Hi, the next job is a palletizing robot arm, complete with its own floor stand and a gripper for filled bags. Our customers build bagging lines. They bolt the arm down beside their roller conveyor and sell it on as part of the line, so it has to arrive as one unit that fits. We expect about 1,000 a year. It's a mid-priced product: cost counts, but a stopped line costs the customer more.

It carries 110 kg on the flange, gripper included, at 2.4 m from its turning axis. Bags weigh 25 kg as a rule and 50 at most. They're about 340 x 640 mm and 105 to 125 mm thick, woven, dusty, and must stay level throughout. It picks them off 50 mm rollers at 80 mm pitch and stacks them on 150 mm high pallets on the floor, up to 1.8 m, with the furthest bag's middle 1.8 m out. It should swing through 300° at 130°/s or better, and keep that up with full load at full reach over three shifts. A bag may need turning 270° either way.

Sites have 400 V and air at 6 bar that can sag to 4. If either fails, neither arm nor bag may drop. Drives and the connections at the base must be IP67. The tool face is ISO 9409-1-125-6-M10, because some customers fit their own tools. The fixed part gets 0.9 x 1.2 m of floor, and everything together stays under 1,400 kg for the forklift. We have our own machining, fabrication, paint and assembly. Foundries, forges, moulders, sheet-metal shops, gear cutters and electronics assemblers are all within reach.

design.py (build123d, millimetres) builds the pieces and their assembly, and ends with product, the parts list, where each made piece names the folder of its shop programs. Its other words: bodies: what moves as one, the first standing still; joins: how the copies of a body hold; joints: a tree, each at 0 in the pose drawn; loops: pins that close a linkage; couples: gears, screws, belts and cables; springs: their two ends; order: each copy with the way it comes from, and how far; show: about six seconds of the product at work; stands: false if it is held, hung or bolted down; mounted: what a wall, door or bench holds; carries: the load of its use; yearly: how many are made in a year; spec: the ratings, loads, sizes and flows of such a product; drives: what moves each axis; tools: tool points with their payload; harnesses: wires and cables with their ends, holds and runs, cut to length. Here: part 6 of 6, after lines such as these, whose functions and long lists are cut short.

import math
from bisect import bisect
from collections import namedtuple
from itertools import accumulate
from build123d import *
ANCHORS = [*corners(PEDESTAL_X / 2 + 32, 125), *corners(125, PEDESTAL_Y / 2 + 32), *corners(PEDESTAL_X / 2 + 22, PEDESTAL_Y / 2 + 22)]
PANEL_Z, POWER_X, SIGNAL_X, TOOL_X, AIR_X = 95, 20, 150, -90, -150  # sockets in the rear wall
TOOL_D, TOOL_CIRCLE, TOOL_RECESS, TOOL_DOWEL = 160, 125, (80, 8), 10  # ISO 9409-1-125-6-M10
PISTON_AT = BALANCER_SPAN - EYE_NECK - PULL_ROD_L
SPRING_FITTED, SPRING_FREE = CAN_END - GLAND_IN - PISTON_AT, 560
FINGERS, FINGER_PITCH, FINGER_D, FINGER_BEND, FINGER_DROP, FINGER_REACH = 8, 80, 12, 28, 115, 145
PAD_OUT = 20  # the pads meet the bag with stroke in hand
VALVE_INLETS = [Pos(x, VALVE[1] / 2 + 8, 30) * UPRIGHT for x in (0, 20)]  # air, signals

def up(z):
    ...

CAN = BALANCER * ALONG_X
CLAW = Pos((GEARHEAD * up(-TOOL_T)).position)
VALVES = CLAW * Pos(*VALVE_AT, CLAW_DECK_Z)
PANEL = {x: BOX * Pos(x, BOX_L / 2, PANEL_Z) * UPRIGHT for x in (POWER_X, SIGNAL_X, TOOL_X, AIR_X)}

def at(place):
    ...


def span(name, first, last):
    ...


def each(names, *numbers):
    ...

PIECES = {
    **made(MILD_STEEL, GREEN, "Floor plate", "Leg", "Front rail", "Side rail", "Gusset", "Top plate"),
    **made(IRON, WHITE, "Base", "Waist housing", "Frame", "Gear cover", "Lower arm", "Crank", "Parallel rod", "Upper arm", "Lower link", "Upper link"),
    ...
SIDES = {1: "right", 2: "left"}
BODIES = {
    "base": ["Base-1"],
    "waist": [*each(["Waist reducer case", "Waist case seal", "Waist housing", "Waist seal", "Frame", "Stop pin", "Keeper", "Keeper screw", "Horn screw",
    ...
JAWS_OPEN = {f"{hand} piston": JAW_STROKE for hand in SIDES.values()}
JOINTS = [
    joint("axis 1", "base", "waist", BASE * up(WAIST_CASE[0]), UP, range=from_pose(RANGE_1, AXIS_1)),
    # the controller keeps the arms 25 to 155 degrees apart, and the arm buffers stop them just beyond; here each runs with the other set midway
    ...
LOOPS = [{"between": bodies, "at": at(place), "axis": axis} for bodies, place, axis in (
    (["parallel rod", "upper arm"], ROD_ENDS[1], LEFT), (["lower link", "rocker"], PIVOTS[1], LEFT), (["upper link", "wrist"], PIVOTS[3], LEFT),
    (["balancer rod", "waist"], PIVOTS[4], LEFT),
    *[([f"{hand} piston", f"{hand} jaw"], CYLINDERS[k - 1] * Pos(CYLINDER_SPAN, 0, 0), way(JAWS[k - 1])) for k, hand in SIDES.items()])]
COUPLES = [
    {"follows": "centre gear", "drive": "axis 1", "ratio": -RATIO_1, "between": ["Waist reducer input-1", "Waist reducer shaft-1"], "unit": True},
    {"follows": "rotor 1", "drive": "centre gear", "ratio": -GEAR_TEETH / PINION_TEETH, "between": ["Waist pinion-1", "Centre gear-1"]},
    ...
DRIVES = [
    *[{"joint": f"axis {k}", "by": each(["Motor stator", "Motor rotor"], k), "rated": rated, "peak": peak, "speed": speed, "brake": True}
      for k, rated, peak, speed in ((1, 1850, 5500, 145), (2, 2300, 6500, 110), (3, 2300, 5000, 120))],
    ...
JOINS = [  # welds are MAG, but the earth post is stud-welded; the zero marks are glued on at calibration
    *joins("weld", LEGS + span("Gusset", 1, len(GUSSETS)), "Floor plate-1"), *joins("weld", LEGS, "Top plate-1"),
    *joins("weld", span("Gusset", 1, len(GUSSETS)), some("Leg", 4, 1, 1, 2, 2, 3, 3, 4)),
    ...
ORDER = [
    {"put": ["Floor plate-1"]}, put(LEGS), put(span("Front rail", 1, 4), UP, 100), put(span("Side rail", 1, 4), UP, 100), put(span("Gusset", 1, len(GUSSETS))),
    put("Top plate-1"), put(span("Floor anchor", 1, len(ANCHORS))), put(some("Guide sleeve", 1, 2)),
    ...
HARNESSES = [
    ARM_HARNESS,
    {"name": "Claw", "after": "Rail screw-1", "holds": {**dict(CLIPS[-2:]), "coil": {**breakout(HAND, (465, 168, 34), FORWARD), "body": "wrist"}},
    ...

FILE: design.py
product = {
    "name": "Four-axis bag palletizing robot, 110 kg, 2.4 m",
    "yearly": 1000,
    "pieces": PIECES,
    "bodies": BODIES,
    "joins": JOINS,
    "joints": JOINTS,
    "loops": LOOPS,
    "couples": COUPLES,
    "drives": DRIVES,
    "springs": [{"copy": copy, "from": ["balancer rod", at(CAN * up(PISTON_AT))], "to": ["balancer", at(CAN * up(PISTON_AT + SPRING_FITTED))]}
                for copy in each(["Outer spring", "Inner spring"])],
    "tools": [{"on": "Tool flange-1", "at": at(CLAW), "payload_kg": 110}],
    "order": ORDER,
    "harnesses": HARNESSES,
    "show": [
        {"move": {"axis 2": -26, "axis 3": -22}, "seconds": 0.9},
        {"move": {"axis 1": 170, "axis 4": -80}, "seconds": 1.6},
        {"move": {"axis 1": 20, "axis 2": -10, "axis 3": -10, "axis 4": 70}, "seconds": 1.5},
        {"move": {"axis 2": 22, "axis 3": 24}, "seconds": 1},
        {"move": JAWS_OPEN, "seconds": 0.5},
        {"move": {"bag drop": 120, **{f"{hand} pad": PAD_OUT for hand in SIDES.values()}}, "seconds": 0.5},
    ],
    "stands": False,
    "mounted": ["Floor plate-1", *span("Floor anchor", 1, len(ANCHORS))],
    "carries": [{"on": span("Finger", 1, 2 * FINGERS), "newtons": 1750}],  # a bag of 50 kg, and the pads that press on it
    "spec": {
        "grams": 1192000,  # the arm's 925 kg, with an estimated 215 kg of pedestal and 52 kg of claw
        "ip": 67,  # of the drives and the connector box; the cable ways are open and drain, and the claw's valves only bear splashes
        "mates": [["Tool flange-1", f"PCD {TOOL_CIRCLE}"]],
        "work": [{"drive": f"{hand} piston", "by": "fluid", "out": f"{hand} jaw", "travel": 40, "newtons": 83000, "rated": 1120} for hand in SIDES.values()],
        "flows": [{"of": "air", "bar": 6, "in": at(PANEL[AIR_X] * up(6)), "out": at(VALVES * VALVE_INLETS[0] * up(5)), "bore": 5}],
    },
}
